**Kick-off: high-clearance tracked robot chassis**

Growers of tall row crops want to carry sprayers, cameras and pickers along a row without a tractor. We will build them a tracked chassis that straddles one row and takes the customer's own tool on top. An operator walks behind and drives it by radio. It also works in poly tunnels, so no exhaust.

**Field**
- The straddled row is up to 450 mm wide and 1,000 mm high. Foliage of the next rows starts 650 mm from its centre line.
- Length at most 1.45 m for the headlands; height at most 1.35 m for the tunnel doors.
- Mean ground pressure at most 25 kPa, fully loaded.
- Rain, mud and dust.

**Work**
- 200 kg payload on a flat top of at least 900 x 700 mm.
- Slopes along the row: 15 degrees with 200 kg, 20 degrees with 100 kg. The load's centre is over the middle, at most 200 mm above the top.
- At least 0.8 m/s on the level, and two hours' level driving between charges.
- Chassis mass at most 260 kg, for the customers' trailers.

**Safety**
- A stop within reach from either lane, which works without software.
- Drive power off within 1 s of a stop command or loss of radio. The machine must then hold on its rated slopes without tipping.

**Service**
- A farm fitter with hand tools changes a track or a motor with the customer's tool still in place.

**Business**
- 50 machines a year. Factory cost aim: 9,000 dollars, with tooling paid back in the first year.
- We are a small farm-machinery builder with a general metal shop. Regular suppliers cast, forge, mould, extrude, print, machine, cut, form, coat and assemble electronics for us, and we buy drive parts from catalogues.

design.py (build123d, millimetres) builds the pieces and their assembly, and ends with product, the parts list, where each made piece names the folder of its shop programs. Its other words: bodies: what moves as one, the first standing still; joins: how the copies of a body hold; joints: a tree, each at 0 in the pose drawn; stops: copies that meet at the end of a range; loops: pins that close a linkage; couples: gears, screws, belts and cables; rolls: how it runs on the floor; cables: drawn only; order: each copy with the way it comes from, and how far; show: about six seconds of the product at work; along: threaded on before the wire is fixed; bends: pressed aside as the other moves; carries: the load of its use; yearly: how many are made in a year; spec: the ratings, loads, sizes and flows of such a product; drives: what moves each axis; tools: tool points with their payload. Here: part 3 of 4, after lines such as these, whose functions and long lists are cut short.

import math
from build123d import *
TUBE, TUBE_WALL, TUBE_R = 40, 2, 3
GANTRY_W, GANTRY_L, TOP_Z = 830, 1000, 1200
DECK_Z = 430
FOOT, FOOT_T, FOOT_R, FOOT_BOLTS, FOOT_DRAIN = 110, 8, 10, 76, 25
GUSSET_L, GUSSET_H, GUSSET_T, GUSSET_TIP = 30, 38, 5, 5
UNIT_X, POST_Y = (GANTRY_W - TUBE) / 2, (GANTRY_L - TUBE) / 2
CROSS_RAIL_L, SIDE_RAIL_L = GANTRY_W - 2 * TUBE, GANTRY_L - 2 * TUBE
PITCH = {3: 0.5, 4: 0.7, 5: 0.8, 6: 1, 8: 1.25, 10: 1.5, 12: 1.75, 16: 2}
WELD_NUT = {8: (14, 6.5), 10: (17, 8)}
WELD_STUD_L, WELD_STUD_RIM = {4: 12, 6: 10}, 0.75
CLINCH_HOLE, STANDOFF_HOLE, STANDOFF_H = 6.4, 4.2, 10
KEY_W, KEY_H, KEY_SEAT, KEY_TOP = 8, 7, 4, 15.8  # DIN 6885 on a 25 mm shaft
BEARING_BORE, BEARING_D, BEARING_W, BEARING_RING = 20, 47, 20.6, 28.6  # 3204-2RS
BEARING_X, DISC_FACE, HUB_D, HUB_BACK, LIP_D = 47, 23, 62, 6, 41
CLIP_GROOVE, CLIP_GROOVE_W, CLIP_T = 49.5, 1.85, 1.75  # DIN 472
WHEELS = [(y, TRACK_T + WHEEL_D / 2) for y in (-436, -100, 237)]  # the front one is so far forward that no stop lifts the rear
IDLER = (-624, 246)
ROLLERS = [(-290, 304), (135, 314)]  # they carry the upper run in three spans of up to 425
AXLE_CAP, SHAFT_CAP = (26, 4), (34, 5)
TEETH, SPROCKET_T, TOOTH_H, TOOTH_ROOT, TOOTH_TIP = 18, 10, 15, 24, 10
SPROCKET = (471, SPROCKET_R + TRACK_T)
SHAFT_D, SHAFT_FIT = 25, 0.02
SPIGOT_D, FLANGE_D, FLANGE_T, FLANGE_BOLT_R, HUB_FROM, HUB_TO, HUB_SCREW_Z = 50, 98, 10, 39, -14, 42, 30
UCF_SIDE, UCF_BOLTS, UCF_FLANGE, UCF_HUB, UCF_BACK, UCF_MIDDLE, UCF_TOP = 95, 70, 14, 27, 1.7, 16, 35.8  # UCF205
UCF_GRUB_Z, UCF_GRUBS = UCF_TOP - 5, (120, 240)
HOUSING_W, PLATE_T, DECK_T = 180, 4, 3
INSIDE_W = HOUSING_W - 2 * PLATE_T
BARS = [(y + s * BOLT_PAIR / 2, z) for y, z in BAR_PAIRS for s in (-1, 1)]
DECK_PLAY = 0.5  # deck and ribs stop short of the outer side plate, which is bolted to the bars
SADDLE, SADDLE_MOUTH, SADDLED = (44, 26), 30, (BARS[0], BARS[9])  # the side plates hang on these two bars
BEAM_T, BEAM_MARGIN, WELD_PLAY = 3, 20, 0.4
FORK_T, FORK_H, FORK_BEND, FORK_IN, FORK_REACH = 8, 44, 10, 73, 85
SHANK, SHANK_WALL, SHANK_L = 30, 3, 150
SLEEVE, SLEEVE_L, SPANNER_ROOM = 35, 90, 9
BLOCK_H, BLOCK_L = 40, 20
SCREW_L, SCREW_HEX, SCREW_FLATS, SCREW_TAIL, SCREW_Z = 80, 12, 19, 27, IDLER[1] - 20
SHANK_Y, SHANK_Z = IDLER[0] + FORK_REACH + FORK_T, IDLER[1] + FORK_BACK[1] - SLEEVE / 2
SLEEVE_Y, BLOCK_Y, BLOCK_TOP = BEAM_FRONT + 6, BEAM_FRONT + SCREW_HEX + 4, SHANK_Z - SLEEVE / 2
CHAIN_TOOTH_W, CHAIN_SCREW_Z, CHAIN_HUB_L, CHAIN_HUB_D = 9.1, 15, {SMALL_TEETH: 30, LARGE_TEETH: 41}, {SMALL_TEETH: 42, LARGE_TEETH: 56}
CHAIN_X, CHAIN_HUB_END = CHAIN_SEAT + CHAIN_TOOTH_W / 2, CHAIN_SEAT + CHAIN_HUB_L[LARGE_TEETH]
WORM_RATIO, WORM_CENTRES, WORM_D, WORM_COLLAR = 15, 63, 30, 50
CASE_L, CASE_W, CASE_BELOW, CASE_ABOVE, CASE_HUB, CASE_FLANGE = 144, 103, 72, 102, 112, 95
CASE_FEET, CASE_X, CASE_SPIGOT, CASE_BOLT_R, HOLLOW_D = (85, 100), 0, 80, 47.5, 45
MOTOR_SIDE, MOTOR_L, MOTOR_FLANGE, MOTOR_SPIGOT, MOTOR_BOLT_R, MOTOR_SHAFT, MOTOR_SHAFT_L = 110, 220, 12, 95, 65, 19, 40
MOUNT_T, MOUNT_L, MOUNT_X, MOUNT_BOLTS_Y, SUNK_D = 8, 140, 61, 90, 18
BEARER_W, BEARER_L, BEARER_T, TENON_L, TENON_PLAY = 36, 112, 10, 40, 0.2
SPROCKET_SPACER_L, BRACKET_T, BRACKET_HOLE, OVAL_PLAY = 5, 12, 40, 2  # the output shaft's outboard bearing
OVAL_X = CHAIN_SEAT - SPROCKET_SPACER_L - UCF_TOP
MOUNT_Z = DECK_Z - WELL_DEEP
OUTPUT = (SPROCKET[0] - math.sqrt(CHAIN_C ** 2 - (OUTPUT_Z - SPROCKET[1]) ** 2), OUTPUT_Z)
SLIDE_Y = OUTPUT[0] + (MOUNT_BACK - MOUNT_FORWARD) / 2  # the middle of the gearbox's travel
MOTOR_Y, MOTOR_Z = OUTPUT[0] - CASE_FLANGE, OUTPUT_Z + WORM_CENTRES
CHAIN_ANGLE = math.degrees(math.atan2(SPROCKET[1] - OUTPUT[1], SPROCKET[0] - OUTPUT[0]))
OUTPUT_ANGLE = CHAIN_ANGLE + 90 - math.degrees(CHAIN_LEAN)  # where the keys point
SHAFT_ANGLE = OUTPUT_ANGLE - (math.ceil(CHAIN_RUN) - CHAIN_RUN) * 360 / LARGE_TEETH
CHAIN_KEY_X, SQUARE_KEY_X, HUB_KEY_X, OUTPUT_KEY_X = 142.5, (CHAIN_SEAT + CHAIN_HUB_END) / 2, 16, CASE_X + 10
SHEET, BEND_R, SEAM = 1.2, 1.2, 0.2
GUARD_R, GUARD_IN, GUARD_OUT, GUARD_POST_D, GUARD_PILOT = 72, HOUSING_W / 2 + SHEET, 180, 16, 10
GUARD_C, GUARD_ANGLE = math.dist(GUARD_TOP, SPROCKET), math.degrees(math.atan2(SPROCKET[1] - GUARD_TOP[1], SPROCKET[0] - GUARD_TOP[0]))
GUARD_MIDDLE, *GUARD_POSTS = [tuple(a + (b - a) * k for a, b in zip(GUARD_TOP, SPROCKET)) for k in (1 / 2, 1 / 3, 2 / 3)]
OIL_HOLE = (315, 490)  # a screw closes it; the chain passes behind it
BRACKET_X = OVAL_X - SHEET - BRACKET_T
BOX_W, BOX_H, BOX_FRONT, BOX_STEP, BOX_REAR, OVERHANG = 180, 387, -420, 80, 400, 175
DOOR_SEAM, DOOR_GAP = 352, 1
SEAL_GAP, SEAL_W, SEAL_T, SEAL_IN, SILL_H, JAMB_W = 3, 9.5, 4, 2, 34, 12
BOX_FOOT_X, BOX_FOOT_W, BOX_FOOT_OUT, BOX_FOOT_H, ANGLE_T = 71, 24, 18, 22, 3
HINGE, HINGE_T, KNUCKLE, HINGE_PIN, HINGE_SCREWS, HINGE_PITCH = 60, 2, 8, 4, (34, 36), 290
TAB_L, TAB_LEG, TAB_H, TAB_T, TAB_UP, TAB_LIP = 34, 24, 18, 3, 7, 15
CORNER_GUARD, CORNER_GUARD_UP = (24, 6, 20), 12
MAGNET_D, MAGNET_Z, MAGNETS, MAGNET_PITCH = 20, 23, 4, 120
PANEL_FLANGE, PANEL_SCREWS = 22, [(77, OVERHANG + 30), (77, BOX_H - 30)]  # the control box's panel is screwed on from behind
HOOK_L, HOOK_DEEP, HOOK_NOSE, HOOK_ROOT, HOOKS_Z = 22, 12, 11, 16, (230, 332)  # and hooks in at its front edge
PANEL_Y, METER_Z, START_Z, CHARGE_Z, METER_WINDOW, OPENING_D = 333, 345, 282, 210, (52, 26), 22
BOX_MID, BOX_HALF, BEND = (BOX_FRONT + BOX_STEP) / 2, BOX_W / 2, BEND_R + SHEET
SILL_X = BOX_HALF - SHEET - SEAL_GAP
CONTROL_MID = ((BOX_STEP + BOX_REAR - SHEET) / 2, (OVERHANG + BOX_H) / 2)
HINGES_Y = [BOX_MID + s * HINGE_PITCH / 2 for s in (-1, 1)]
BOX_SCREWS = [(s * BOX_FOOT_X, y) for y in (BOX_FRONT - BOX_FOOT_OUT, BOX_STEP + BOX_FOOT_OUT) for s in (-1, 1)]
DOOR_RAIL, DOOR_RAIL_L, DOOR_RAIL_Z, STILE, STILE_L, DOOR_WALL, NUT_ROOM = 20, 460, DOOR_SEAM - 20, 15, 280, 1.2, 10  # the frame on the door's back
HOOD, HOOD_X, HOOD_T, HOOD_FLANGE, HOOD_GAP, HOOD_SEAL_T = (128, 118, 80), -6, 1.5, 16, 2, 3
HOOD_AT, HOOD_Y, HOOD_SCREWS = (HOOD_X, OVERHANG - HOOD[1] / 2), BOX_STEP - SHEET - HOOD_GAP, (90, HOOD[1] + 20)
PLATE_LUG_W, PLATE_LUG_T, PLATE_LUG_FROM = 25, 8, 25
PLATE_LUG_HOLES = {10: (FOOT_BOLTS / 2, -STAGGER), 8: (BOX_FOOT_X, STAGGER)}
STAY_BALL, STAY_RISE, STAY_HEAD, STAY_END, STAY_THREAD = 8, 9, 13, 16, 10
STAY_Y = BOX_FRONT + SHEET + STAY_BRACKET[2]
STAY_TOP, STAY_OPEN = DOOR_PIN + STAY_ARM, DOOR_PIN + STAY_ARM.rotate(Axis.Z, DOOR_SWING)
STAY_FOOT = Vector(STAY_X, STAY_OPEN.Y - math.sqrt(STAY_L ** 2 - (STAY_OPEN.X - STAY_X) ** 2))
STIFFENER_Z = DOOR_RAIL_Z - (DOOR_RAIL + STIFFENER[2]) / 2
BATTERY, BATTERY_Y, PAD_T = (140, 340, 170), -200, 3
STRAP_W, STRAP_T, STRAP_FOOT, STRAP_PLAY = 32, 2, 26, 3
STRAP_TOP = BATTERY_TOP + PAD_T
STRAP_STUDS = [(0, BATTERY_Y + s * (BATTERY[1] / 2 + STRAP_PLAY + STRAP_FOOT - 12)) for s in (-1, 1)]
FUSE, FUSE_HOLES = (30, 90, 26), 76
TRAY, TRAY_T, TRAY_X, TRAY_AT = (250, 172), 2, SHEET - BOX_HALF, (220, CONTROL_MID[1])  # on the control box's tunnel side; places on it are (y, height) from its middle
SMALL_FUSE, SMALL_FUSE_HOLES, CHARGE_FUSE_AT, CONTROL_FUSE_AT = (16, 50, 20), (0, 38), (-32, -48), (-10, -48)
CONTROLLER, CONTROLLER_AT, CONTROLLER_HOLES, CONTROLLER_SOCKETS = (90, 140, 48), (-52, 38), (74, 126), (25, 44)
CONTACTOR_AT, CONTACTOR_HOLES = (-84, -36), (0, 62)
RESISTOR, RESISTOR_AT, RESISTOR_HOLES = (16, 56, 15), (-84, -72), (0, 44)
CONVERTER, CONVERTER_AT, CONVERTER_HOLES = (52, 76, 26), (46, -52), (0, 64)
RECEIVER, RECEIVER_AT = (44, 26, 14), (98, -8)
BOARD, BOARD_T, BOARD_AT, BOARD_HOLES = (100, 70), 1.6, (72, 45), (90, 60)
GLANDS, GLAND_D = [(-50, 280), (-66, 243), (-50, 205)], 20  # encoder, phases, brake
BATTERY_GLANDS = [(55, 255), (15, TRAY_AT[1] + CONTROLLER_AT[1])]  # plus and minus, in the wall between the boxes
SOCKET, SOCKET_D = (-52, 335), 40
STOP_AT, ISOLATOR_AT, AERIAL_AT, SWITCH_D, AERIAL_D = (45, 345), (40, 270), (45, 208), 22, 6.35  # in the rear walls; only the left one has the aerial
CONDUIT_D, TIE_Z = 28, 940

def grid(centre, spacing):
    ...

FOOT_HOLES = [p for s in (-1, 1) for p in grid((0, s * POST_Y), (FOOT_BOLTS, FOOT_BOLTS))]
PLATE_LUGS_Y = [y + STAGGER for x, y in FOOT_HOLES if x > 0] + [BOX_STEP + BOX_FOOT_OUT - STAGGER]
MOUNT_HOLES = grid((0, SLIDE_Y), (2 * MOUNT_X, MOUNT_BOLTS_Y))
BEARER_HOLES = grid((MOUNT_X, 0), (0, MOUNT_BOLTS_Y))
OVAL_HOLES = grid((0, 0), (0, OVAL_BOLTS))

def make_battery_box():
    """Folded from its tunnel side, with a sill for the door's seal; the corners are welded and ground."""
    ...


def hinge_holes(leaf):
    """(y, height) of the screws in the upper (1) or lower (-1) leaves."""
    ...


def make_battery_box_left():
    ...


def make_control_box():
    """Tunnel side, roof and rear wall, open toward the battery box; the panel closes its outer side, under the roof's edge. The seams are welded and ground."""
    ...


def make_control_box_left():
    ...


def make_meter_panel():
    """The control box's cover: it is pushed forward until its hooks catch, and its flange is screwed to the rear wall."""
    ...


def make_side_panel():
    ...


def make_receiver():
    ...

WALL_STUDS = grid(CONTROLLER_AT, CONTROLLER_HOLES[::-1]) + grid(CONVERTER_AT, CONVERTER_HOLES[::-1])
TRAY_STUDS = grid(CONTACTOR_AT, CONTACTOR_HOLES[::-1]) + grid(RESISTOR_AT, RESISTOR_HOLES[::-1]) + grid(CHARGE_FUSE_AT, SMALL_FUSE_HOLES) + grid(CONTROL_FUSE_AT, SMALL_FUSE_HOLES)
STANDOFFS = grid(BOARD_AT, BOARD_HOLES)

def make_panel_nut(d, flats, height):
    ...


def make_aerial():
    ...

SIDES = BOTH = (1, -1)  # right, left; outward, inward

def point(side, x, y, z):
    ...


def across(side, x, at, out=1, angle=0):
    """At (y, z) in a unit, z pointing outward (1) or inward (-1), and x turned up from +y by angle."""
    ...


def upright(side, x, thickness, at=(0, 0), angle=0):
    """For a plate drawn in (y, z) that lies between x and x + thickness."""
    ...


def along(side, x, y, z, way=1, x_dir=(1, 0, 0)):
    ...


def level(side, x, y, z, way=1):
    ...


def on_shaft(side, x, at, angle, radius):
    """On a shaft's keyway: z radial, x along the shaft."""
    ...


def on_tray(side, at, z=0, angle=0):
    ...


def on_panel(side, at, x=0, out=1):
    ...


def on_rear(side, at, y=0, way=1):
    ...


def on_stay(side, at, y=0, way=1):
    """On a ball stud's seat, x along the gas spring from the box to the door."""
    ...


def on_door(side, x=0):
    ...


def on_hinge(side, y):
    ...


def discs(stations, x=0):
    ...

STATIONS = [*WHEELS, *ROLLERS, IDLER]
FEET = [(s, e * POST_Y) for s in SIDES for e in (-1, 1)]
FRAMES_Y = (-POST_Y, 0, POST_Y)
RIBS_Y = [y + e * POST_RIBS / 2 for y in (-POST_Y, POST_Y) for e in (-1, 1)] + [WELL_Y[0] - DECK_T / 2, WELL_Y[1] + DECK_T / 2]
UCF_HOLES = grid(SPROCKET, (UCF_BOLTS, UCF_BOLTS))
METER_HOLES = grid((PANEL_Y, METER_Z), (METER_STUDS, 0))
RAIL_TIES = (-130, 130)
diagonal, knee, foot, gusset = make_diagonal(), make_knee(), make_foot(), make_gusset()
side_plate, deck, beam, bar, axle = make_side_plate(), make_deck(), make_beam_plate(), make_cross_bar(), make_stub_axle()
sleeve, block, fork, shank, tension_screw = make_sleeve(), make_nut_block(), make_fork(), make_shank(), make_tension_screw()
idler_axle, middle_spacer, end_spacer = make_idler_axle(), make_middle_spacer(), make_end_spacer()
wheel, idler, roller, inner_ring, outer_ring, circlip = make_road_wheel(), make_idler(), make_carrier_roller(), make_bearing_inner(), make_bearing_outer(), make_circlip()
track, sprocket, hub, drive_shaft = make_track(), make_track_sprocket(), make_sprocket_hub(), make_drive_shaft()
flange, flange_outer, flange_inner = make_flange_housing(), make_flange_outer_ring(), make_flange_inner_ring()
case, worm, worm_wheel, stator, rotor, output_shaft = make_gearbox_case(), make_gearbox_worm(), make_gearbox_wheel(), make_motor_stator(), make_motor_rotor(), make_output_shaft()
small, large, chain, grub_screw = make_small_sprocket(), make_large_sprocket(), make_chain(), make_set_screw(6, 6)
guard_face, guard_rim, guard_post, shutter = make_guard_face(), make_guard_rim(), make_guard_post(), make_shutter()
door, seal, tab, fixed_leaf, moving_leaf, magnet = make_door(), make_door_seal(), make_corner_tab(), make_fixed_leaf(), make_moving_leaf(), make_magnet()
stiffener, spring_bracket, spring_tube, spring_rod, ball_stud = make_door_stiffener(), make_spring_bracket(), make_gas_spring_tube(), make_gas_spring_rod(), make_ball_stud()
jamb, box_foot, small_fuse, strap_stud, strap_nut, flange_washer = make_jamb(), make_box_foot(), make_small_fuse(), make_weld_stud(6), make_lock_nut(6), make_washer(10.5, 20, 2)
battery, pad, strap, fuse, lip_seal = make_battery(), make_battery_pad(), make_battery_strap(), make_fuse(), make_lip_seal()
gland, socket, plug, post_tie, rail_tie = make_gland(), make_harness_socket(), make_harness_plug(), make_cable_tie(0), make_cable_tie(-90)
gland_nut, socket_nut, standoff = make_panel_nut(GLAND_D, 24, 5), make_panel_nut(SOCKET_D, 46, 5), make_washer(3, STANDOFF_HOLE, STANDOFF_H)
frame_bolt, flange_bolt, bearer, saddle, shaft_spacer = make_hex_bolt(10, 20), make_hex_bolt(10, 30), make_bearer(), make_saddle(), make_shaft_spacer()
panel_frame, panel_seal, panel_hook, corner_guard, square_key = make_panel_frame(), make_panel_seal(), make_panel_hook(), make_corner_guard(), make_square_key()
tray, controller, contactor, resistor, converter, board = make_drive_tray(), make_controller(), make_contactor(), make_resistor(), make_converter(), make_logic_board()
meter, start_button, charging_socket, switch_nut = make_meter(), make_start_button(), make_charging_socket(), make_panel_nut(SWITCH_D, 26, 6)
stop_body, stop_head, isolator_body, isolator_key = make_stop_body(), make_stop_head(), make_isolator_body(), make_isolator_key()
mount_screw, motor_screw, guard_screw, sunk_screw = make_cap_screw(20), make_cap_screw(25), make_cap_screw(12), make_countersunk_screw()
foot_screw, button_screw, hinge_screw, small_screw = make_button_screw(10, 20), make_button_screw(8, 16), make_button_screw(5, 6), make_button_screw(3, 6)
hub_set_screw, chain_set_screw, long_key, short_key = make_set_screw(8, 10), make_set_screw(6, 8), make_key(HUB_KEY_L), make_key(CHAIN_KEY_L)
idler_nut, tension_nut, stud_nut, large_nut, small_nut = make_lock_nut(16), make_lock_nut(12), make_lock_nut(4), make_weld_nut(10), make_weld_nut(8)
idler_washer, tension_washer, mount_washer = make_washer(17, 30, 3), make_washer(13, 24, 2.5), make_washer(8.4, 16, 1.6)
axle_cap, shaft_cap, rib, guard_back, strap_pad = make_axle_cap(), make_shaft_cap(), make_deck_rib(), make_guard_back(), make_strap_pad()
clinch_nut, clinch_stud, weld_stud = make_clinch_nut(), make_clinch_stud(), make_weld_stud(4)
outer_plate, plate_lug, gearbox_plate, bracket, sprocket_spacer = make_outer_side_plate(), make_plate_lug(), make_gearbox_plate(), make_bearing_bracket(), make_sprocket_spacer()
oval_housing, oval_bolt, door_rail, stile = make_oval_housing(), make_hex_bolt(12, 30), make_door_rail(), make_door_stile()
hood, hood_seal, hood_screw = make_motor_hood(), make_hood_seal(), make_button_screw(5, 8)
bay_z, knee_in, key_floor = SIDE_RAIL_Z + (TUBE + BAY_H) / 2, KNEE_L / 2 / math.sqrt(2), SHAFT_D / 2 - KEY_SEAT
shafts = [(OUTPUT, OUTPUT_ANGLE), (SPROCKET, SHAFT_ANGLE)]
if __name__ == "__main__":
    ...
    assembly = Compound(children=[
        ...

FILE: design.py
        *[Plane((s * (CROSS_RAIL_L / 2 - knee_in), y, TOP_Z - TUBE - knee_in), (s, 0, -1), (0, -s, 0)).location * knee for s in SIDES for y in FRAMES_Y],  # Knee
        *[level(s, 0, y, DECK_Z) * foot for s, y in FEET],  # Foot
        *[level(s, 0, y, DECK_Z + FOOT_T) * Rot(Z=a) * Pos(TUBE / 2, GUSSET_T / 2) * Rot(X=90) * gusset for s, y in FEET for a in (0, 90, 180, 270)],  # Gusset
        *[level(s, x, y, DECK_Z + FOOT_T) * foot_screw for s in SIDES for x, y in FOOT_HOLES],  # Foot screw
        *[upright(s, -HOUSING_W / 2, PLATE_T) * side_plate for s in SIDES],  # Side plate
        *[upright(s, INSIDE_W / 2, PLATE_T) * outer_plate for s in SIDES],  # Outer side plate
        *[level(s, 0, y, DECK_Z - DECK_T - PLATE_LUG_T / 2) * Rot(Y=90 - 90 * s) * plate_lug for s in SIDES for y in PLATE_LUGS_Y],  # Plate lug
        *[level(s, 0, 0, DECK_Z - DECK_T * (s > 0)) * Rot(Y=90 - 90 * s) * deck for s in SIDES],  # Deck
        *[along(s, -DECK_PLAY / 2, y - DECK_T / 2, DECK_Z - DECK_T) * rib for s in SIDES for y in RIBS_Y],  # Deck rib
        *[level(s, 0, SLIDE_Y, MOUNT_Z - BEARER_T) * Rot(Z=90 - 90 * s * out) * bearer for s in SIDES for out in BOTH],  # Bearer
        *[upright(s, x, PLATE_T, at) * saddle for s in SIDES for x in (INSIDE_W / 2 - PLATE_T, -INSIDE_W / 2) for at in SADDLED],  # Saddle

        *[level(s, x, y, DECK_Z - DECK_T, -1) * large_nut for s in SIDES for x, y in FOOT_HOLES if x < 0],  # Foot nut
        *[level(s, x, y, DECK_Z - DECK_T, -1) * small_nut for s in SIDES for x, y in BOX_SCREWS if x < 0],  # Deck nut
        *[across(s, out * INSIDE_W / 2, at, -out) * large_nut for s in SIDES for out in BOTH for at in UCF_HOLES],  # Flange nut
        *[upright(s, x, BEAM_T) * beam for s in SIDES for x in (SLEEVE / 2, -SLEEVE / 2 - BEAM_T)],  # Beam plate
        *[across(s, 0, at) * bar for s in SIDES for at in BARS],  # Cross bar
        *[across(s, out * HOUSING_W / 2, at, out) * frame_bolt for s in SIDES for out in BOTH for at in BARS],  # Frame bolt
        *[across(s, 0, at) * axle for s in SIDES for at in STATIONS[:-1]],  # Stub axle
        *[Pos(s * UNIT_X, SLEEVE_Y + SLEEVE_L / 2, SHANK_Z) * Rot(Z=90) * sleeve for s in SIDES],  # Sleeve
        *[along(s, 0, BLOCK_Y, BLOCK_TOP - BLOCK_H / 2) * block for s in SIDES],  # Nut block
        *[level(s, 0, *IDLER) * fork for s in SIDES],  # Fork
        *[Pos(s * UNIT_X, SHANK_Y + SHANK_L / 2, SHANK_Z) * Rot(Z=90) * shank for s in SIDES],  # Shank
        *[along(s, 0, SHANK_Y, SCREW_Z) * tension_screw for s in SIDES],  # Tension screw
        *[along(s, 0, SHANK_Y - FORK_T, SCREW_Z, -1) * tension_washer for s in SIDES],  # Tension washer
        *[along(s, 0, SHANK_Y - FORK_T - 2.5, SCREW_Z, -1) * tension_nut for s in SIDES],  # Tension nut
        *[across(s, 0, IDLER) * idler_axle for s in SIDES],  # Idler axle
        *[across(s, -BEARING_X, IDLER) * middle_spacer for s in SIDES],  # Middle spacer
        *[place * end_spacer for place in discs([IDLER], BEARING_W)],  # End spacer
        *[place * idler_washer for place in discs([IDLER], FORK_IN + FORK_T - BEARING_X)],  # Idler washer
        *[place * idler_nut for place in discs([IDLER], FORK_IN + FORK_T + 3 - BEARING_X)],  # Idler nut
        *[place * wheel for place in discs(WHEELS)],  # Road wheel
        *[place * roller for place in discs(ROLLERS)],  # Carrier roller
        *[place * idler for place in discs([IDLER])],  # Idler
        *[place * inner_ring for place in discs(STATIONS)],  # Bearing inner ring
        *[place * outer_ring for place in discs(STATIONS)],  # Bearing outer ring
        *[place * circlip for place in discs(STATIONS, -CLIP_T)],  # Circlip
        *[place * axle_cap for place in discs(STATIONS[:-1], BEARING_W)],  # Axle cap
        *[place * button_screw for place in discs(STATIONS[:-1], BEARING_W + AXLE_CAP[1])],  # Wheel screw
        *[upright(s, 0, 0) * track for s in SIDES],  # Track
        *[across(s, -SPROCKET_T / 2, SPROCKET, 1, SHAFT_ANGLE) * sprocket for s in SIDES],  # Track sprocket
        *[across(s, 0, SPROCKET, 1, SHAFT_ANGLE) * hub for s in SIDES],  # Sprocket hub
        *[across(s, -SPROCKET_T / 2, SPROCKET, -1, SHAFT_ANGLE + a) * Pos(X=FLANGE_BOLT_R) * frame_bolt for s in SIDES for a in (45, 135, 225, 315)],  # Hub bolt
        *[on_shaft(s, HUB_SCREW_Z, SPROCKET, SHAFT_ANGLE, key_floor + KEY_H + 10) * hub_set_screw for s in SIDES],  # Hub set screw
        *[across(s, 0, SPROCKET, 1, SHAFT_ANGLE) * drive_shaft for s in SIDES],  # Drive shaft
        *[on_shaft(s, x, *shaft, key_floor) * long_key for s in SIDES for x, shaft in zip((OUTPUT_KEY_X, HUB_KEY_X), shafts)],  # Long key
        *[on_shaft(s, CHAIN_KEY_X, *shafts[0], key_floor) * short_key for s in SIDES],  # Short key
        *[on_shaft(s, SQUARE_KEY_X, *shafts[1], key_floor) * square_key for s in SIDES],  # Square key
        *[across(s, HUB_TO, SPROCKET) * shaft_spacer for s in SIDES],  # Shaft spacer
        *[on_shaft(s, CHAIN_X + CHAIN_SCREW_Z, *shaft, key_floor + KEY_H + 8) * chain_set_screw for s in SIDES for shaft in shafts],  # Chain set screw
        *[across(s, out * HOUSING_W / 2, SPROCKET, out, -90) * flange for s in SIDES for out in BOTH],  # Flange housing
        *[across(s, out * HOUSING_W / 2, SPROCKET, out) * flange_outer for s in SIDES for out in BOTH],  # Flange outer ring
        *[across(s, out * HOUSING_W / 2, SPROCKET, out, SHAFT_ANGLE) * flange_inner for s in SIDES for out in BOTH],  # Flange inner ring
        *[on_shaft(s, out * (HOUSING_W / 2 + UCF_GRUB_Z), SPROCKET, SHAFT_ANGLE + a, (SHAFT_D - SHAFT_FIT) / 2 + 6) * grub_screw for s in SIDES for out in BOTH for a in UCF_GRUBS],  # Grub screw
        *[across(s, out * (HOUSING_W / 2 + UCF_FLANGE), at, out) * flange_washer for s in SIDES for out in BOTH for at in UCF_HOLES],  # Flange washer
        *[across(s, out * (HOUSING_W / 2 + UCF_FLANGE + 2), at, out) * flange_bolt for s in SIDES for out in BOTH for at in UCF_HOLES],  # Flange bolt
        *[level(s, CASE_X, OUTPUT[0], MOUNT_Z) * gearbox_plate for s in SIDES],  # Gearbox plate
        *[upright(s, BRACKET_X, BRACKET_T, OUTPUT) * bracket for s in SIDES],  # Bearing bracket
        *[upright(s, OVAL_X - SHEET, SHEET, OUTPUT) * shutter for s in SIDES],  # Shutter
        *[across(s, OVAL_X, OUTPUT, 1, 180) * oval_housing for s in SIDES],  # Oval housing
        *[across(s, OVAL_X, OUTPUT) * flange_outer for s in SIDES],  # Oval outer ring
        *[across(s, OVAL_X, OUTPUT, 1, OUTPUT_ANGLE) * flange_inner for s in SIDES],  # Oval inner ring
        *[on_shaft(s, OVAL_X + UCF_GRUB_Z, OUTPUT, OUTPUT_ANGLE + a, (SHAFT_D - SHAFT_FIT) / 2 + 6) * grub_screw for s in SIDES for a in UCF_GRUBS],  # Oval grub screw
        *[across(s, OVAL_X + UCF_FLANGE, OUTPUT) * Pos(at) * tension_washer for s in SIDES for at in OVAL_HOLES],  # Oval washer
        *[across(s, OVAL_X + UCF_FLANGE + 2.5, OUTPUT) * Pos(at) * oval_bolt for s in SIDES for at in OVAL_HOLES],  # Oval bolt
        *[across(s, OVAL_X + UCF_TOP, OUTPUT) * sprocket_spacer for s in SIDES],  # Sprocket spacer
        *[level(s, x, y, MOUNT_Z + 0.05, -1) * sunk_screw for s in SIDES for x, y in grid((CASE_X, OUTPUT[0]), CASE_FEET)],  # Gearbox screw
        *[level(s, x, y, MOUNT_Z + MOUNT_T) * mount_washer for s in SIDES for x, y in MOUNT_HOLES],  # Mount washer
        *[level(s, x, y, MOUNT_Z + MOUNT_T + 1.6) * mount_screw for s in SIDES for x, y in MOUNT_HOLES],  # Mount screw
        *[level(s, CASE_X, *OUTPUT) * case for s in SIDES],  # Gearbox case
        *[along(s, CASE_X, MOTOR_Y, MOTOR_Z) * worm for s in SIDES],  # Gearbox worm
        *[across(s, CASE_X, OUTPUT, 1, OUTPUT_ANGLE) * worm_wheel for s in SIDES],  # Gearbox wheel
        *[along(s, CASE_X, MOTOR_Y, MOTOR_Z, 1, (s, 0, 0)) * stator for s in SIDES],  # Motor stator
        *[along(s, CASE_X, MOTOR_Y, MOTOR_Z) * rotor for s in SIDES],  # Motor rotor
        *[along(s, CASE_X, MOTOR_Y - MOTOR_FLANGE, MOTOR_Z, -1) * Rot(Z=a) * Pos(X=MOTOR_BOLT_R) * motor_screw for s in SIDES for a in (45, 135, 225, 315)],  # Motor screw
        *[across(s, 0, OUTPUT, 1, OUTPUT_ANGLE) * output_shaft for s in SIDES],  # Output shaft
        *[place * shaft_cap for s in SIDES for place in (across(s, CASE_X - CASE_HUB / 2, OUTPUT, -1), across(s, CHAIN_HUB_END, SPROCKET))],  # Shaft cap
        *[across(s, CHAIN_HUB_END + SHAFT_CAP[1], SPROCKET) * foot_screw for s in SIDES],  # Shaft screw
        *[across(s, CASE_X - CASE_HUB / 2 - SHAFT_CAP[1], OUTPUT, -1) * frame_bolt for s in SIDES],  # Shaft bolt
        *[across(s, CHAIN_X, OUTPUT, 1, OUTPUT_ANGLE) * small for s in SIDES],  # Small sprocket
        *[across(s, CHAIN_X, SPROCKET, 1, SHAFT_ANGLE) * large for s in SIDES],  # Large sprocket
        *[upright(s, CHAIN_X, 0, OUTPUT, CHAIN_ANGLE) * chain for s in SIDES],  # Chain
        *[across(s, HOUSING_W / 2, at) * guard_post for s in SIDES for at in GUARD_POSTS],  # Guard post
        *[upright(s, HOUSING_W / 2, SHEET, GUARD_MIDDLE, GUARD_ANGLE) * guard_back for s in SIDES],  # Guard back
        *[upright(s, GUARD_OUT - SHEET, SHEET, GUARD_MIDDLE, GUARD_ANGLE) * guard_face for s in SIDES],  # Guard face
        *[upright(s, GUARD_IN, GUARD_OUT - SHEET - GUARD_IN, GUARD_MIDDLE, GUARD_ANGLE) * guard_rim for s in SIDES],  # Guard rim
        *[across(s, GUARD_OUT, at) * guard_screw for s in SIDES for at in GUARD_POSTS],  # Guard screw
        *[across(s, GUARD_OUT - SHEET, OIL_HOLE, -1) * clinch_nut for s in SIDES],  # Oil hole nut
        *[across(s, GUARD_OUT, OIL_HOLE) * hinge_screw for s in SIDES],  # Oil hole screw
        level(1, 0, 0, DECK_Z) * make_battery_box(),  # Battery box-1
        level(-1, 0, 0, DECK_Z) * make_battery_box_left(),  # Battery box left-1
        level(1, 0, 0, DECK_Z) * make_control_box(),  # Control box-1
        level(-1, 0, 0, DECK_Z) * make_control_box_left(),  # Control box left-1
        level(1, 0, 0, DECK_Z) * make_meter_panel(),  # Meter panel-1
        level(-1, 0, 0, DECK_Z) * make_side_panel(),  # Side panel-1
        *[on_panel(s, CONTROL_MID, SILL_X - SHEET - BOX_HALF) * panel_frame for s in SIDES],  # Panel frame
        *[on_panel(s, CONTROL_MID, SILL_X - BOX_HALF) * panel_seal for s in SIDES],  # Panel seal
        *[Plane(point(s, BOX_HALF - SHEET, BOX_STEP + HOOK_ROOT, DECK_Z + z + s * ANGLE_T / 2), (0, 1, 0), (0, 0, -s)).location * panel_hook for s in SIDES for z in HOOKS_Z],  # Panel hook
        *[on_rear(s, at, -SHEET, -1) * clinch_nut for s in SIDES for at in PANEL_SCREWS],  # Panel nut
        *[on_rear(s, at, SHEET) * hinge_screw for s in SIDES for at in PANEL_SCREWS],  # Panel screw
        *[across(s, SILL_X - SHEET, (y + e * (SHEET + JAMB_W / 2), DECK_Z + (SILL_H + DOOR_SEAM) / 2)) * jamb for s in SIDES for y, e in ((BOX_FRONT, 1), (BOX_STEP, -1))],  # Jamb
        *[level(s, e * BOX_FOOT_X, y, DECK_Z) * Rot(Z=a) * box_foot for s in SIDES for y, a in ((BOX_FRONT, 180), (BOX_STEP, 0)) for e in (-1, 1)],  # Box foot
        *[level(s, x, y, DECK_Z + ANGLE_T) * button_screw for s in SIDES for x, y in BOX_SCREWS],  # Box screw
        *[along(s, HOOD_X, HOOD_Y, DECK_Z + HOOD_AT[1], -1) * hood for s in SIDES],  # Motor hood
        *[along(s, HOOD_X, HOOD_Y, DECK_Z + HOOD_AT[1]) * hood_seal for s in SIDES],  # Hood seal
        *[along(s, x, BOX_STEP, DECK_Z + z) * clinch_nut for s in SIDES for x, z in grid(HOOD_AT, HOOD_SCREWS)],  # Hood nut
        *[along(s, x, HOOD_Y - HOOD_T, DECK_Z + z, -1) * hood_screw for s in SIDES for x, z in grid(HOOD_AT, HOOD_SCREWS)],  # Hood screw
        *[on_door(s, -SHEET) * door for s in SIDES],  # Door
        *[on_door(s, -SHEET - DOOR_RAIL / 2) * Pos(Y=DOOR_RAIL_Z) * door_rail for s in SIDES],  # Door rail
        *[on_door(s, -SHEET - STILE / 2) * Pos(y - BOX_MID, DOOR_RAIL_Z - (DOOR_RAIL + STILE_L) / 2) * Rot(Z=90) * stile for s in SIDES for y in HINGES_Y],  # Door stile
        *[level(s, BOX_HALF - SHEET, STAY_Y, DECK_Z + STIFFENER_Z) * Rot(Y=90 - 90 * s) * stiffener for s in SIDES],  # Door stiffener
        *[along(s, STAY_FOOT.X, STAY_Y, DECK_Z + STAY_FOOT.Y) * spring_bracket for s in SIDES],  # Spring bracket
        *[on_stay(s, STAY_TOP) * spring_tube for s in SIDES],  # Gas spring tube
        *[on_stay(s, STAY_FOOT) * spring_rod for s in SIDES],  # Gas spring rod
        *[on_stay(s, at) * ball_stud for s in SIDES for at in (STAY_FOOT, STAY_TOP)],  # Ball stud
        *[on_stay(s, at, -ANGLE_T, -1) * strap_nut for s in SIDES for at in (STAY_FOOT, STAY_TOP)],  # Ball stud nut
        *[on_door(s, -SHEET) * seal for s in SIDES],  # Door seal
        *[on_door(s, -SHEET) * Pos(Y=DOOR_SEAM) * lip_seal for s in SIDES],  # Lip seal
        *[Plane(point(s, BOX_HALF, y, DECK_Z + TAB_UP + TAB_H / 2), (0, e, 0), (0, 0, -s * e)).location * tab for s in SIDES for y, e in ((BOX_FRONT, 1), (BOX_STEP, -1))],  # Corner tab
        *[Plane(point(s, -BOX_HALF, BOX_STEP, DECK_Z + CORNER_GUARD_UP + CORNER_GUARD[2] / 2), (0, -1, 0), (0, 0, -s)).location * corner_guard for s in SIDES],  # Corner guard
        *[on_hinge(s, y) * fixed_leaf for s in SIDES for y in HINGES_Y],  # Fixed leaf
        *[on_hinge(s, y) * moving_leaf for s in SIDES for y in HINGES_Y],  # Moving leaf
        *[on_panel(s, at, HINGE_T) * hinge_screw for s in SIDES for leaf in BOTH for at in hinge_holes(leaf)],  # Hinge screw
        *[on_panel(s, at, -SHEET, -1) * clinch_nut for s in SIDES for leaf in BOTH for at in hinge_holes(leaf)],  # Hinge nut
        *[across(s, SILL_X, (BOX_MID + (k - (MAGNETS - 1) / 2) * MAGNET_PITCH, DECK_Z + MAGNET_Z)) * magnet for s in SIDES for k in range(MAGNETS)],  # Door magnet
        *[level(s, 0, BATTERY_Y, DECK_Z + SHEET) * pad for s in SIDES],  # Battery pad
        *[level(s, 0, BATTERY_Y, DECK_Z + SHEET + PAD_T) * battery for s in SIDES],  # Battery
        *[level(s, 0, BATTERY_Y, DECK_Z) * strap for s in SIDES],  # Battery strap
        *[level(s, 0, BATTERY_Y, DECK_Z + STRAP_TOP, -1) * strap_pad for s in SIDES],  # Strap pad
        *[level(s, x, y, DECK_Z + SHEET) * strap_stud for s in SIDES for x, y in STRAP_STUDS],  # Strap stud
        *[level(s, x, y, DECK_Z + SHEET + STRAP_T) * strap_nut for s in SIDES for x, y in STRAP_STUDS],  # Strap nut
        *[level(s, 0, BATTERY_Y, DECK_Z + STRAP_TOP + STRAP_T) * fuse for s in SIDES],  # Fuse
        *[level(s, x, y, DECK_Z + STRAP_TOP) * clinch_stud for s in SIDES for x, y in grid((0, BATTERY_Y), (0, FUSE_HOLES))],  # Fuse stud
        *[level(s, x, y, DECK_Z + STRAP_TOP + STRAP_T + 3) * stud_nut for s in SIDES for x, y in grid((0, BATTERY_Y), (0, FUSE_HOLES))],  # Fuse nut
        *[upright(s, TRAY_X, TRAY_T, (TRAY_AT[0], DECK_Z + TRAY_AT[1])) * tray for s in SIDES],  # Drive tray
        *[on_tray(s, at) * weld_stud for s in SIDES for at in WALL_STUDS],  # Wall stud
        *[on_tray(s, at, TRAY_T + 3) * stud_nut for s in SIDES for at in WALL_STUDS],  # Wall nut
        *[on_tray(s, at) * clinch_stud for s in SIDES for at in TRAY_STUDS],  # Tray stud
        *[on_tray(s, at, TRAY_T + 3) * stud_nut for s in SIDES for at in TRAY_STUDS],  # Stud nut
        *[on_tray(s, CONTROLLER_AT, TRAY_T, 90) * controller for s in SIDES],  # Motor controller
        *[on_tray(s, CHARGE_FUSE_AT, TRAY_T) * small_fuse for s in SIDES],  # Charge fuse
        *[on_tray(s, CONTROL_FUSE_AT, TRAY_T) * small_fuse for s in SIDES],  # Control fuse
        *[on_tray(s, CONTACTOR_AT, TRAY_T, 90) * contactor for s in SIDES],  # Contactor
        *[on_tray(s, RESISTOR_AT, TRAY_T, 90) * resistor for s in SIDES],  # Precharge resistor
        *[on_tray(s, CONVERTER_AT, TRAY_T, 90) * converter for s in SIDES],  # Converter
        on_tray(-1, RECEIVER_AT, TRAY_T) * make_receiver(),  # Receiver-1
        *[on_tray(s, at) * standoff for s in SIDES for at in STANDOFFS],  # Standoff
        *[on_tray(s, BOARD_AT, STANDOFF_H) * board for s in SIDES],  # Logic board
        *[on_tray(s, at, STANDOFF_H + BOARD_T) * small_screw for s in SIDES for at in STANDOFFS],  # Board screw
        *[on_panel(s, at, -SHEET, -1) * weld_stud for s in SIDES for at in METER_HOLES],  # Meter stud
        *[on_panel(s, at, -SHEET - 3, -1) * stud_nut for s in SIDES for at in METER_HOLES],  # Meter nut
        *[on_panel(s, (PANEL_Y, METER_Z), -SHEET) * meter for s in SIDES],  # Battery meter
        *[on_panel(s, (PANEL_Y, START_Z)) * start_button for s in SIDES],  # Start button
        *[on_panel(s, (PANEL_Y, START_Z), -SHEET, -1) * switch_nut for s in SIDES],  # Start button nut
        *[on_panel(s, (PANEL_Y, CHARGE_Z)) * charging_socket for s in SIDES],  # Charging socket
        *[on_panel(s, (PANEL_Y, CHARGE_Z), -SHEET, -1) * switch_nut for s in SIDES],  # Charging socket nut
        *[on_rear(s, STOP_AT) * stop_body for s in SIDES],  # Stop button body
        *[on_rear(s, STOP_AT) * stop_head for s in SIDES],  # Stop button head
        *[on_rear(s, STOP_AT, -SHEET, -1) * switch_nut for s in SIDES],  # Stop button nut
        *[on_rear(s, ISOLATOR_AT) * isolator_body for s in SIDES],  # Isolator body
        *[on_rear(s, ISOLATOR_AT) * isolator_key for s in SIDES],  # Isolator key
        *[on_rear(s, ISOLATOR_AT) * switch_nut for s in SIDES],  # Isolator nut
        on_rear(-1, AERIAL_AT) * make_aerial(),  # Aerial-1
        on_rear(-1, AERIAL_AT, -SHEET, -1) * make_panel_nut(AERIAL_D, 8, 2),  # Aerial nut-1
        *[on_rear(s, at) * gland for s in SIDES for at in GLANDS],  # Gland
        *[on_rear(s, at, -SHEET, -1) * gland_nut for s in SIDES for at in GLANDS],  # Gland nut
        *[on_rear(s, at, BOX_STEP - SHEET - BOX_REAR, -1) * gland for s in SIDES for at in BATTERY_GLANDS],  # Battery gland
        *[on_rear(s, at, BOX_STEP - BOX_REAR) * gland_nut for s in SIDES for at in BATTERY_GLANDS],  # Battery gland nut
        *[on_rear(s, SOCKET) * socket for s in SIDES],  # Harness socket
        *[on_rear(s, SOCKET, -SHEET, -1) * socket_nut for s in SIDES],  # Socket nut
        *[on_rear(s, SOCKET) * plug for s in SIDES],  # Harness plug
        *[level(s, 0, POST_Y, TIE_Z) * Rot(Y=90 - 90 * s) * post_tie for s in SIDES],  # Post tie
        *[Plane((x, POST_Y, TOP_Z - TUBE / 2), (0, 1, 0), (1, 0, 0)).location * Rot(Z=90) * rail_tie for x in RAIL_TIES],  # Rail tie
    ])


# ---------------------------------------------------------------- product

STEEL, THIN_STEEL, SHAFT_STEEL, ALLOY = "mild steel S235", "steel DC01", "steel C45", "aluminium 6061-T6"
BLACK, ORANGE, ZINC, BLACKENED, PLASTIC = "#17171a paint", "#f4501c paint", "zinc steel", "blackened steel", "black plastic"
X, Y, Z = Vector(1, 0, 0), Vector(0, 1, 0), Vector(0, 0, 1)


def made(material, finish, *names, **more):
    return {name: {"folder": name.lower().replace(" ", "_"), "material": material, "finish": finish, **more} for name in names}


def standard(size, *names, **more):
    return {name: {"bought": size, **more} for name in names}


def unit(sold_as, name, material, finish, grams, *threads, **more):
    return {name: {"bought": sold_as, "material": material, "finish": finish, "grams": grams, "threads": list(threads), **more}}


def thread(male, d, start, end, pitch=None):
    return {"male": male, "d": d, "pitch": pitch or PITCH[d], "from": list(start), "to": list(end)}


def bush(d, pitch, start, end):
    return thread(True, d, (0, 0, start), (0, 0, end), pitch)


def nut(d, pitch, height):
    return thread(False, d, (0, 0, 0), (0, 0, height), pitch)


BEARING = "double-row angular contact ball bearing 3204-2RS, 20 x 47 x 20.6"
FLANGE_UNIT = "square flange ball bearing unit, size 205, bore 25, sealed, with two grub screws"
OVAL_UNIT = "oval flange ball bearing unit, size 205, bore 25, sealed, with two grub screws"
GEARBOX = "worm gearbox size 63, 15:1, 140 N m, radial load 3700 N, hollow output 25, input flange 110, sealed and filled with oil"
MOTOR = "brushless servo motor 110 flange, 48 V 1000 W, 1500 rpm, 6.4 N m, 220 long, with encoder and adjustable 24 V 16 W spring brake, set to 3.5 N m"
HINGE_UNIT = "stainless butt hinge 60 x 60 x 2, two holes a leaf"
GAS_SPRING = "gas spring 6/15 with end stop and ball ends, 245 long, stroke 90, 120 N"
START = "flush panel push button 22 mm, momentary, 1 NO, 48 V 2 A, IP65"
CHARGER = "XLR panel socket for a 22 mm hole, 3 female contacts, 16 A, without latch, IP65"
STOP = "emergency stop button 22 mm, mushroom 40, latching, 2 NC, 24 V 10 A"
ISOLATOR = "battery isolator switch 48 V 150 A, with key"
AERIAL = "stub aerial 2.4 GHz with SMA bulkhead socket"
SMALL_STUD = "weld stud M4 x 12, ISO 13918 PT, steel 4.8, copper plated"
FOAM_STRIP = "self-adhesive EPDM foam strip 9.5 x 4, very soft"
GLAND = "cable gland M20 x 1.5 with lock nut, IP68"
TWIN_GLAND = "cable gland M20 x 1.5 with lock nut and two-hole seal, IP68"
HARNESS = "circular connector, shell 40, keyed, 7 poles 10 A, IP67"
CHAIN_SCREWS = [thread(False, 6, (d / 2, 0, CHAIN_SCREW_Z), (KEY_TOP, 0, CHAIN_SCREW_Z)) for d in CHAIN_HUB_D.values()]
GRUB_THREADS = [thread(False, 6, *[Vector(r, 0, UCF_GRUB_Z).rotate(Axis.Z, a) for r in (16.85, SHAFT_D / 2)]) for a in UCF_GRUBS]
CASE_THREADS = [thread(False, 8, (x, y, -CASE_BELOW), (x, y, 15 - CASE_BELOW)) for x, y in grid((0, 0), CASE_FEET)] + [
    thread(False, 8, (x, -CASE_FLANGE, z), (x, MOTOR_FLANGE - CASE_FLANGE, z)) for x, z in grid((0, WORM_CENTRES), [MOTOR_BOLT_R * math.sqrt(2)] * 2)]

pieces = {
    **made(STEEL, BLACK, "Long rail", "Cross rail", "Post", "Side rail", "Upright", "Diagonal", "Knee", "Foot", "Gusset", "Side plate", "Deck", "Deck rib", "Guard post",
           "Cross bar", "Fork", "Shank", "Sleeve", "Gearbox plate", "Outer side plate", "Saddle"),
    **made(STEEL, BLACK, "Bearer", threads=[thread(False, 8, (*at, BEARER_T), (*at, 0)) for at in BEARER_HOLES]),
    **made(STEEL, BLACK, "Bearing bracket", threads=[thread(False, 12, (*at, BRACKET_T), (*at, 0)) for at in OVAL_HOLES]),
    **made(STEEL, BLACK, "Plate lug", threads=[thread(False, d, (*at, PLATE_LUG_T / 2), (*at, -PLATE_LUG_T / 2)) for d, at in PLATE_LUG_HOLES.items()]),
    **made("structural steel S355", BLACK, "Beam plate", "Stub axle"),
    **made(STEEL, ZINC, "Middle spacer", "End spacer", "Shaft spacer", "Sprocket spacer", "Axle cap", "Shaft cap"),

    **made(STEEL, BLACK, "Nut block", threads=[thread(False, 12, *[(0, BLOCK_TOP - BLOCK_H / 2 - SCREW_Z, z) for z in (0, BLOCK_L)])]),
    **made(SHAFT_STEEL, ZINC, "Tension screw", threads=[bush(12, None, SCREW_HEX + SCREW_L, SCREW_HEX + 3.5), bush(12, None, -SCREW_TAIL, -3.5)]),
    **made(SHAFT_STEEL, ZINC, "Idler axle"),
    **made(SHAFT_STEEL, BLACKENED, "Sprocket hub", "Drive shaft"), **made("alloy steel 42CrMo4", BLACKENED, "Output shaft"),
    **made("wear steel 450 HB", BLACK, "Track sprocket"),
    **made(ALLOY, "aluminium", "Road wheel", "Idler", "Carrier roller"),
    **made(THIN_STEEL, BLACK, "Guard face", "Guard rim", "Guard back", "Battery strap"), **made(THIN_STEEL, BLACKENED, "Shutter"),
    **made(THIN_STEEL, ORANGE, "Battery box", "Battery box left", "Control box", "Control box left", "Meter panel", "Side panel", "Panel frame", "Jamb", "Door"),
    **made(STEEL, ORANGE, "Box foot", "Door stiffener", "Door rail", "Door stile", "Spring bracket", "Panel hook"),
    **made("aluminium 5052-H32", "aluminium", "Drive tray", "Motor hood"),
    **made("ASA", "#ffc814 plastic", "Corner tab", "Corner guard"),
    **made("foam", "black rubber", "Battery pad", "Strap pad", "Hood seal"),
    **made("FR4", "green plastic", "Logic board"),
    **unit("endless rubber track 150 x 60 x 51 links, with steel cords and cores", "Track", "rubber", "#3e3e44 rubber", 9980),
    **unit(BEARING, "Bearing inner ring", "steel", "steel", 50), **unit(BEARING, "Bearing outer ring", "steel", "dark grey plastic", 110),
    **unit("bore circlip DIN 472 47 x 1.75, groove 49.5 x 1.85", "Circlip", "spring steel", BLACKENED, 6.5, flexible=True),
    **unit(FLANGE_UNIT, "Flange housing", "cast iron", BLACK, 640), **unit(FLANGE_UNIT, "Flange outer ring", "steel", "steel", 105),
    **unit(FLANGE_UNIT, "Flange inner ring", "steel", "steel", 86, *GRUB_THREADS),
    **unit(OVAL_UNIT, "Oval housing", "cast iron", BLACK, 430), **unit(OVAL_UNIT, "Oval outer ring", "steel", "steel", 105),
    **unit(OVAL_UNIT, "Oval inner ring", "steel", "steel", 86, *GRUB_THREADS),
    **unit(GEARBOX, "Gearbox case", "aluminium", "aluminium", 3600, *CASE_THREADS),
    **unit(GEARBOX, "Gearbox worm", "steel", "steel", 800), **unit(GEARBOX, "Gearbox wheel", "phosphor bronze", "steel", 1800),
    **unit(MOTOR, "Motor stator", "aluminium", "#55565c paint", 5600), **unit(MOTOR, "Motor rotor", "steel", "steel", 1600),
    **unit("chain sprocket 10B-1, 12 teeth, bore 25 H7 with keyway and M6 hole", "Small sprocket", SHAFT_STEEL, BLACKENED, 290, CHAIN_SCREWS[0]),
    **unit("chain sprocket 10B-1, 23 teeth, on a weld-on hub 41 long, bore 25 H7 with keyway and M6 hole", "Large sprocket", SHAFT_STEEL, BLACKENED, 1180, CHAIN_SCREWS[1]),
    **unit("roller chain 10B-1 (5/8 x 3/8), 58 pitches with connecting link, ISO 606", "Chain", "steel", "steel", 870),
    **unit(HINGE_UNIT, "Fixed leaf", "stainless steel 304", "stainless steel", 42), **unit(HINGE_UNIT, "Moving leaf", "stainless steel 304", "stainless steel", 32),
    **unit(GAS_SPRING, "Gas spring tube", STEEL, BLACK, 65), **unit(GAS_SPRING, "Gas spring rod", "steel", "chrome", 34), **unit(GAS_SPRING, "Ball stud", "steel", ZINC, 6, bush(6, None, 0, -STAY_THREAD)),
    **unit(FOAM_STRIP, "Door seal", "foam", "black rubber", 6), **unit(FOAM_STRIP, "Panel seal", "foam", "black rubber", 5),
    **unit("self-adhesive EPDM lip seal 21 x 3", "Lip seal", "rubber EPDM", "black rubber", 36),
    **unit("lithium battery pack 48 V 20 Ah, 60 A, with protection board, charge port and thermistor", "Battery", "ABS", "#27408b plastic", 6500),
    **unit("fuse 40 A 58 V in a covered holder", "Fuse", "PA6", PLASTIC, 70),
    **unit("blade fuse 10 A 58 V in a covered holder", "Charge fuse", "PA6", PLASTIC, 12), **unit("blade fuse 5 A 58 V in a covered holder", "Control fuse", "PA6", PLASTIC, 12),
    **unit("brushless motor controller 48 V 60 A, with encoder input, RS-485 port, 24 V logic supply and safe-torque-off input", "Motor controller", "aluminium", "aluminium", 650),
    **unit("sealed DC contactor 48 V 150 A, coil 24 V 6 W, with auxiliary contact", "Contactor", "PA6", PLASTIC, 220),
    **unit("wirewound resistor 220 ohm 25 W, in an aluminium case", "Precharge resistor", "aluminium", "aluminium", 20),
    **unit("DC converter 48 V to 24 V 3 A, fused", "Converter", "aluminium", "aluminium", 110),
    **unit("radio receiver 2.4 GHz, 5 V, pulse output with fail-safe", "Receiver", "ABS", PLASTIC, 15),
    **unit("battery meter 48 V, LCD, with sealed face", "Battery meter", "ABS", PLASTIC, 25),
    **unit(START, "Start button", "PA6", PLASTIC, 18, bush(OPENING_D, 1, -14, 0)), **unit(START, "Start button nut", "PA6", PLASTIC, 2, nut(OPENING_D, 1, 6)),
    **unit(CHARGER, "Charging socket", "zinc", BLACKENED, 25, bush(OPENING_D, 1, -14, 0)), **unit(CHARGER, "Charging socket nut", "PA6", PLASTIC, 2, nut(OPENING_D, 1, 6)),
    **unit(STOP, "Stop button body", "PA6", "yellow plastic", 35, bush(SWITCH_D, 1, -13, 0)), **unit(STOP, "Stop button head", "PA6", "red plastic", 15),
    **unit(STOP, "Stop button nut", "PA6", PLASTIC, 2, nut(SWITCH_D, 1, 6)),
    **unit(ISOLATOR, "Isolator body", "PA6", PLASTIC, 130, bush(SWITCH_D, 1, 14, -SHEET)), **unit(ISOLATOR, "Isolator key", "PA6", "red plastic", 10),
    **unit(ISOLATOR, "Isolator nut", "PA6", PLASTIC, 2, nut(SWITCH_D, 1, 6)),
    **unit(AERIAL, "Aerial", "TPU", PLASTIC, 8, bush(AERIAL_D, 0.7, -9, 0)), **unit(AERIAL, "Aerial nut", "brass", "brass", 0.5, nut(AERIAL_D, 0.7, 2)),
    **unit(GLAND, "Gland", "PA6", PLASTIC, 10, bush(GLAND_D, 1.5, -9, 0)), **unit(GLAND, "Gland nut", "PA6", PLASTIC, 1, nut(GLAND_D, 1.5, 5)),
    **unit(TWIN_GLAND, "Battery gland", "PA6", PLASTIC, 10, bush(GLAND_D, 1.5, -9, 0)), **unit(TWIN_GLAND, "Battery gland nut", "PA6", PLASTIC, 1, nut(GLAND_D, 1.5, 5)),
    **unit(HARNESS, "Harness socket", "PA6", PLASTIC, 85, bush(SOCKET_D, 1.5, -12, 0), bush(SOCKET_D, 1.5, 18, 6)),
    **unit(HARNESS, "Socket nut", "PA6", PLASTIC, 3, nut(SOCKET_D, 1.5, 5)),
    **unit("angled plug for circular connector, shell 40, with coupling ring and conduit adapter", "Harness plug", "PA6", PLASTIC, 130, thread(False, SOCKET_D, (0, 0, 6), (0, 0, 18), 1.5)),
    **unit("cable tie 4.8 x 250, nylon", "Post tie", "PA6", PLASTIC, 1.5, flexible=True), **unit("cable tie 4.8 x 250, nylon", "Rail tie", "PA6", PLASTIC, 1.5, flexible=True),
    **standard("MAGNET 20x3", "Door magnet"),
    **standard("ISO4017 M10x20", "Frame bolt", finish=BLACKENED), **standard("ISO4017 M10x20", "Shaft bolt", "Hub bolt"),
    **standard("ISO4017 M10x30", "Flange bolt", finish=BLACKENED), **standard("ISO7089 M10", "Flange washer", finish=BLACKENED),
    **standard("ISO4017 M12x30", "Oval bolt"), **standard("ISO7380 M5x8", "Hood screw", finish="stainless steel"),
    **standard("ISO4762 M8x20", "Mount screw"), **standard("ISO4762 M8x25", "Motor screw"), **standard("ISO4762 M8x12", "Guard screw", finish=BLACKENED),
    **standard("ISO10642 M8x20", "Gearbox screw"), **standard("ISO7380 M10x20", "Foot screw", "Shaft screw", finish=ZINC),
    **standard("ISO7380 M8x16", "Wheel screw", "Box screw", finish=ZINC),
    **standard("ISO7380 M5x6", "Hinge screw", "Panel screw", "Oil hole screw", finish="stainless steel"), **standard("ISO7380 M3x6", "Board screw"),
    **standard("ISO4026 M8x10", "Hub set screw"), **standard("ISO4026 M6x8", "Chain set screw"), **standard("ISO4026 M6x6", "Grub screw", "Oval grub screw"),
    **standard("ISO7040 M16", "Idler nut", finish=ZINC), **standard("ISO7040 M12", "Tension nut"), **standard("ISO7040 M6", "Strap nut", "Ball stud nut"),
    **standard("ISO10511 M4", "Fuse nut", "Stud nut", "Wall nut", "Meter nut"),
    **standard("ISO7089 M16", "Idler washer", finish=ZINC), **standard("ISO7089 M12", "Tension washer", "Oval washer"), **standard("ISO7089 M8", "Mount washer"),
    **unit("square weld nut DIN 928 M10", "Foot nut", "steel", BLACK, 13, nut(10, None, WELD_NUT[10][1])),
    **unit("square weld nut DIN 928 M10", "Flange nut", "steel", BLACK, 13, nut(10, None, WELD_NUT[10][1])),
    **unit("square weld nut DIN 928 M8", "Deck nut", "steel", BLACK, 7, nut(8, None, WELD_NUT[8][1])),
    **standard("CLINCH M5", "Hinge nut", "Panel nut", "Hood nut", "Oil hole nut"), **standard("STUD M4x12", "Fuse stud", "Tray stud"), **standard("STANDOFF M3x10", "Standoff"),
    **unit(SMALL_STUD, "Wall stud", "steel", "copper", 1.3, bush(4, None, WELD_STUD_L[4], 1.5)), **unit(SMALL_STUD, "Meter stud", "steel", "copper", 1.3, bush(4, None, WELD_STUD_L[4], 1.5)),
    **unit("weld stud M6 x 10, ISO 13918 PT, steel 4.8, copper plated", "Strap stud", "steel", "copper", 2.3, bush(6, None, WELD_STUD_L[6], 1.5)),
    **unit("parallel key DIN6885 A 8 x 7 x 50, steel C45", "Long key", SHAFT_STEEL, "steel", 21),
    **unit("parallel key DIN6885 A 8 x 7 x 32, steel C45", "Short key", SHAFT_STEEL, "steel", 13),
    **unit("parallel key DIN6885 B 8 x 7 x 40, steel C45", "Square key", SHAFT_STEEL, "steel", 17),
}


def run(name, first, count=1):
    """Copies of a piece, from the one after the first-th on."""
    return [f"{name}-{first + n + 1}" for n in range(count)]


def put(copies, way, travel):
    return {"put": copies, "from": list(way), "travel": travel}


def moved(copies, *moves):
    return {"put": copies, "path": [list(move) for move in moves]}


def radial(angle):
    return Y.rotate(Axis.X, angle)


def group(name, first, *steps):
    return {"group": name, "steps": [{"put": first}, *steps]}


def hinge(name, on, at, axis, **more):
    return {"name": name, "type": "hinge", "on": on, "moves": name, "at": list(at), "axis": list(axis), **more}


def join(how, copies, *others):
    return [[copy, other, how] for copy in copies for other in others]


# Screws and set screws without a lock nut go in with medium thread locker, and each weldment is coated before it is fitted out
bodies, joins, joints, stops, couples, loops, bends, drives, order = {"frame": []}, [], [], [], [], [], [], [], []
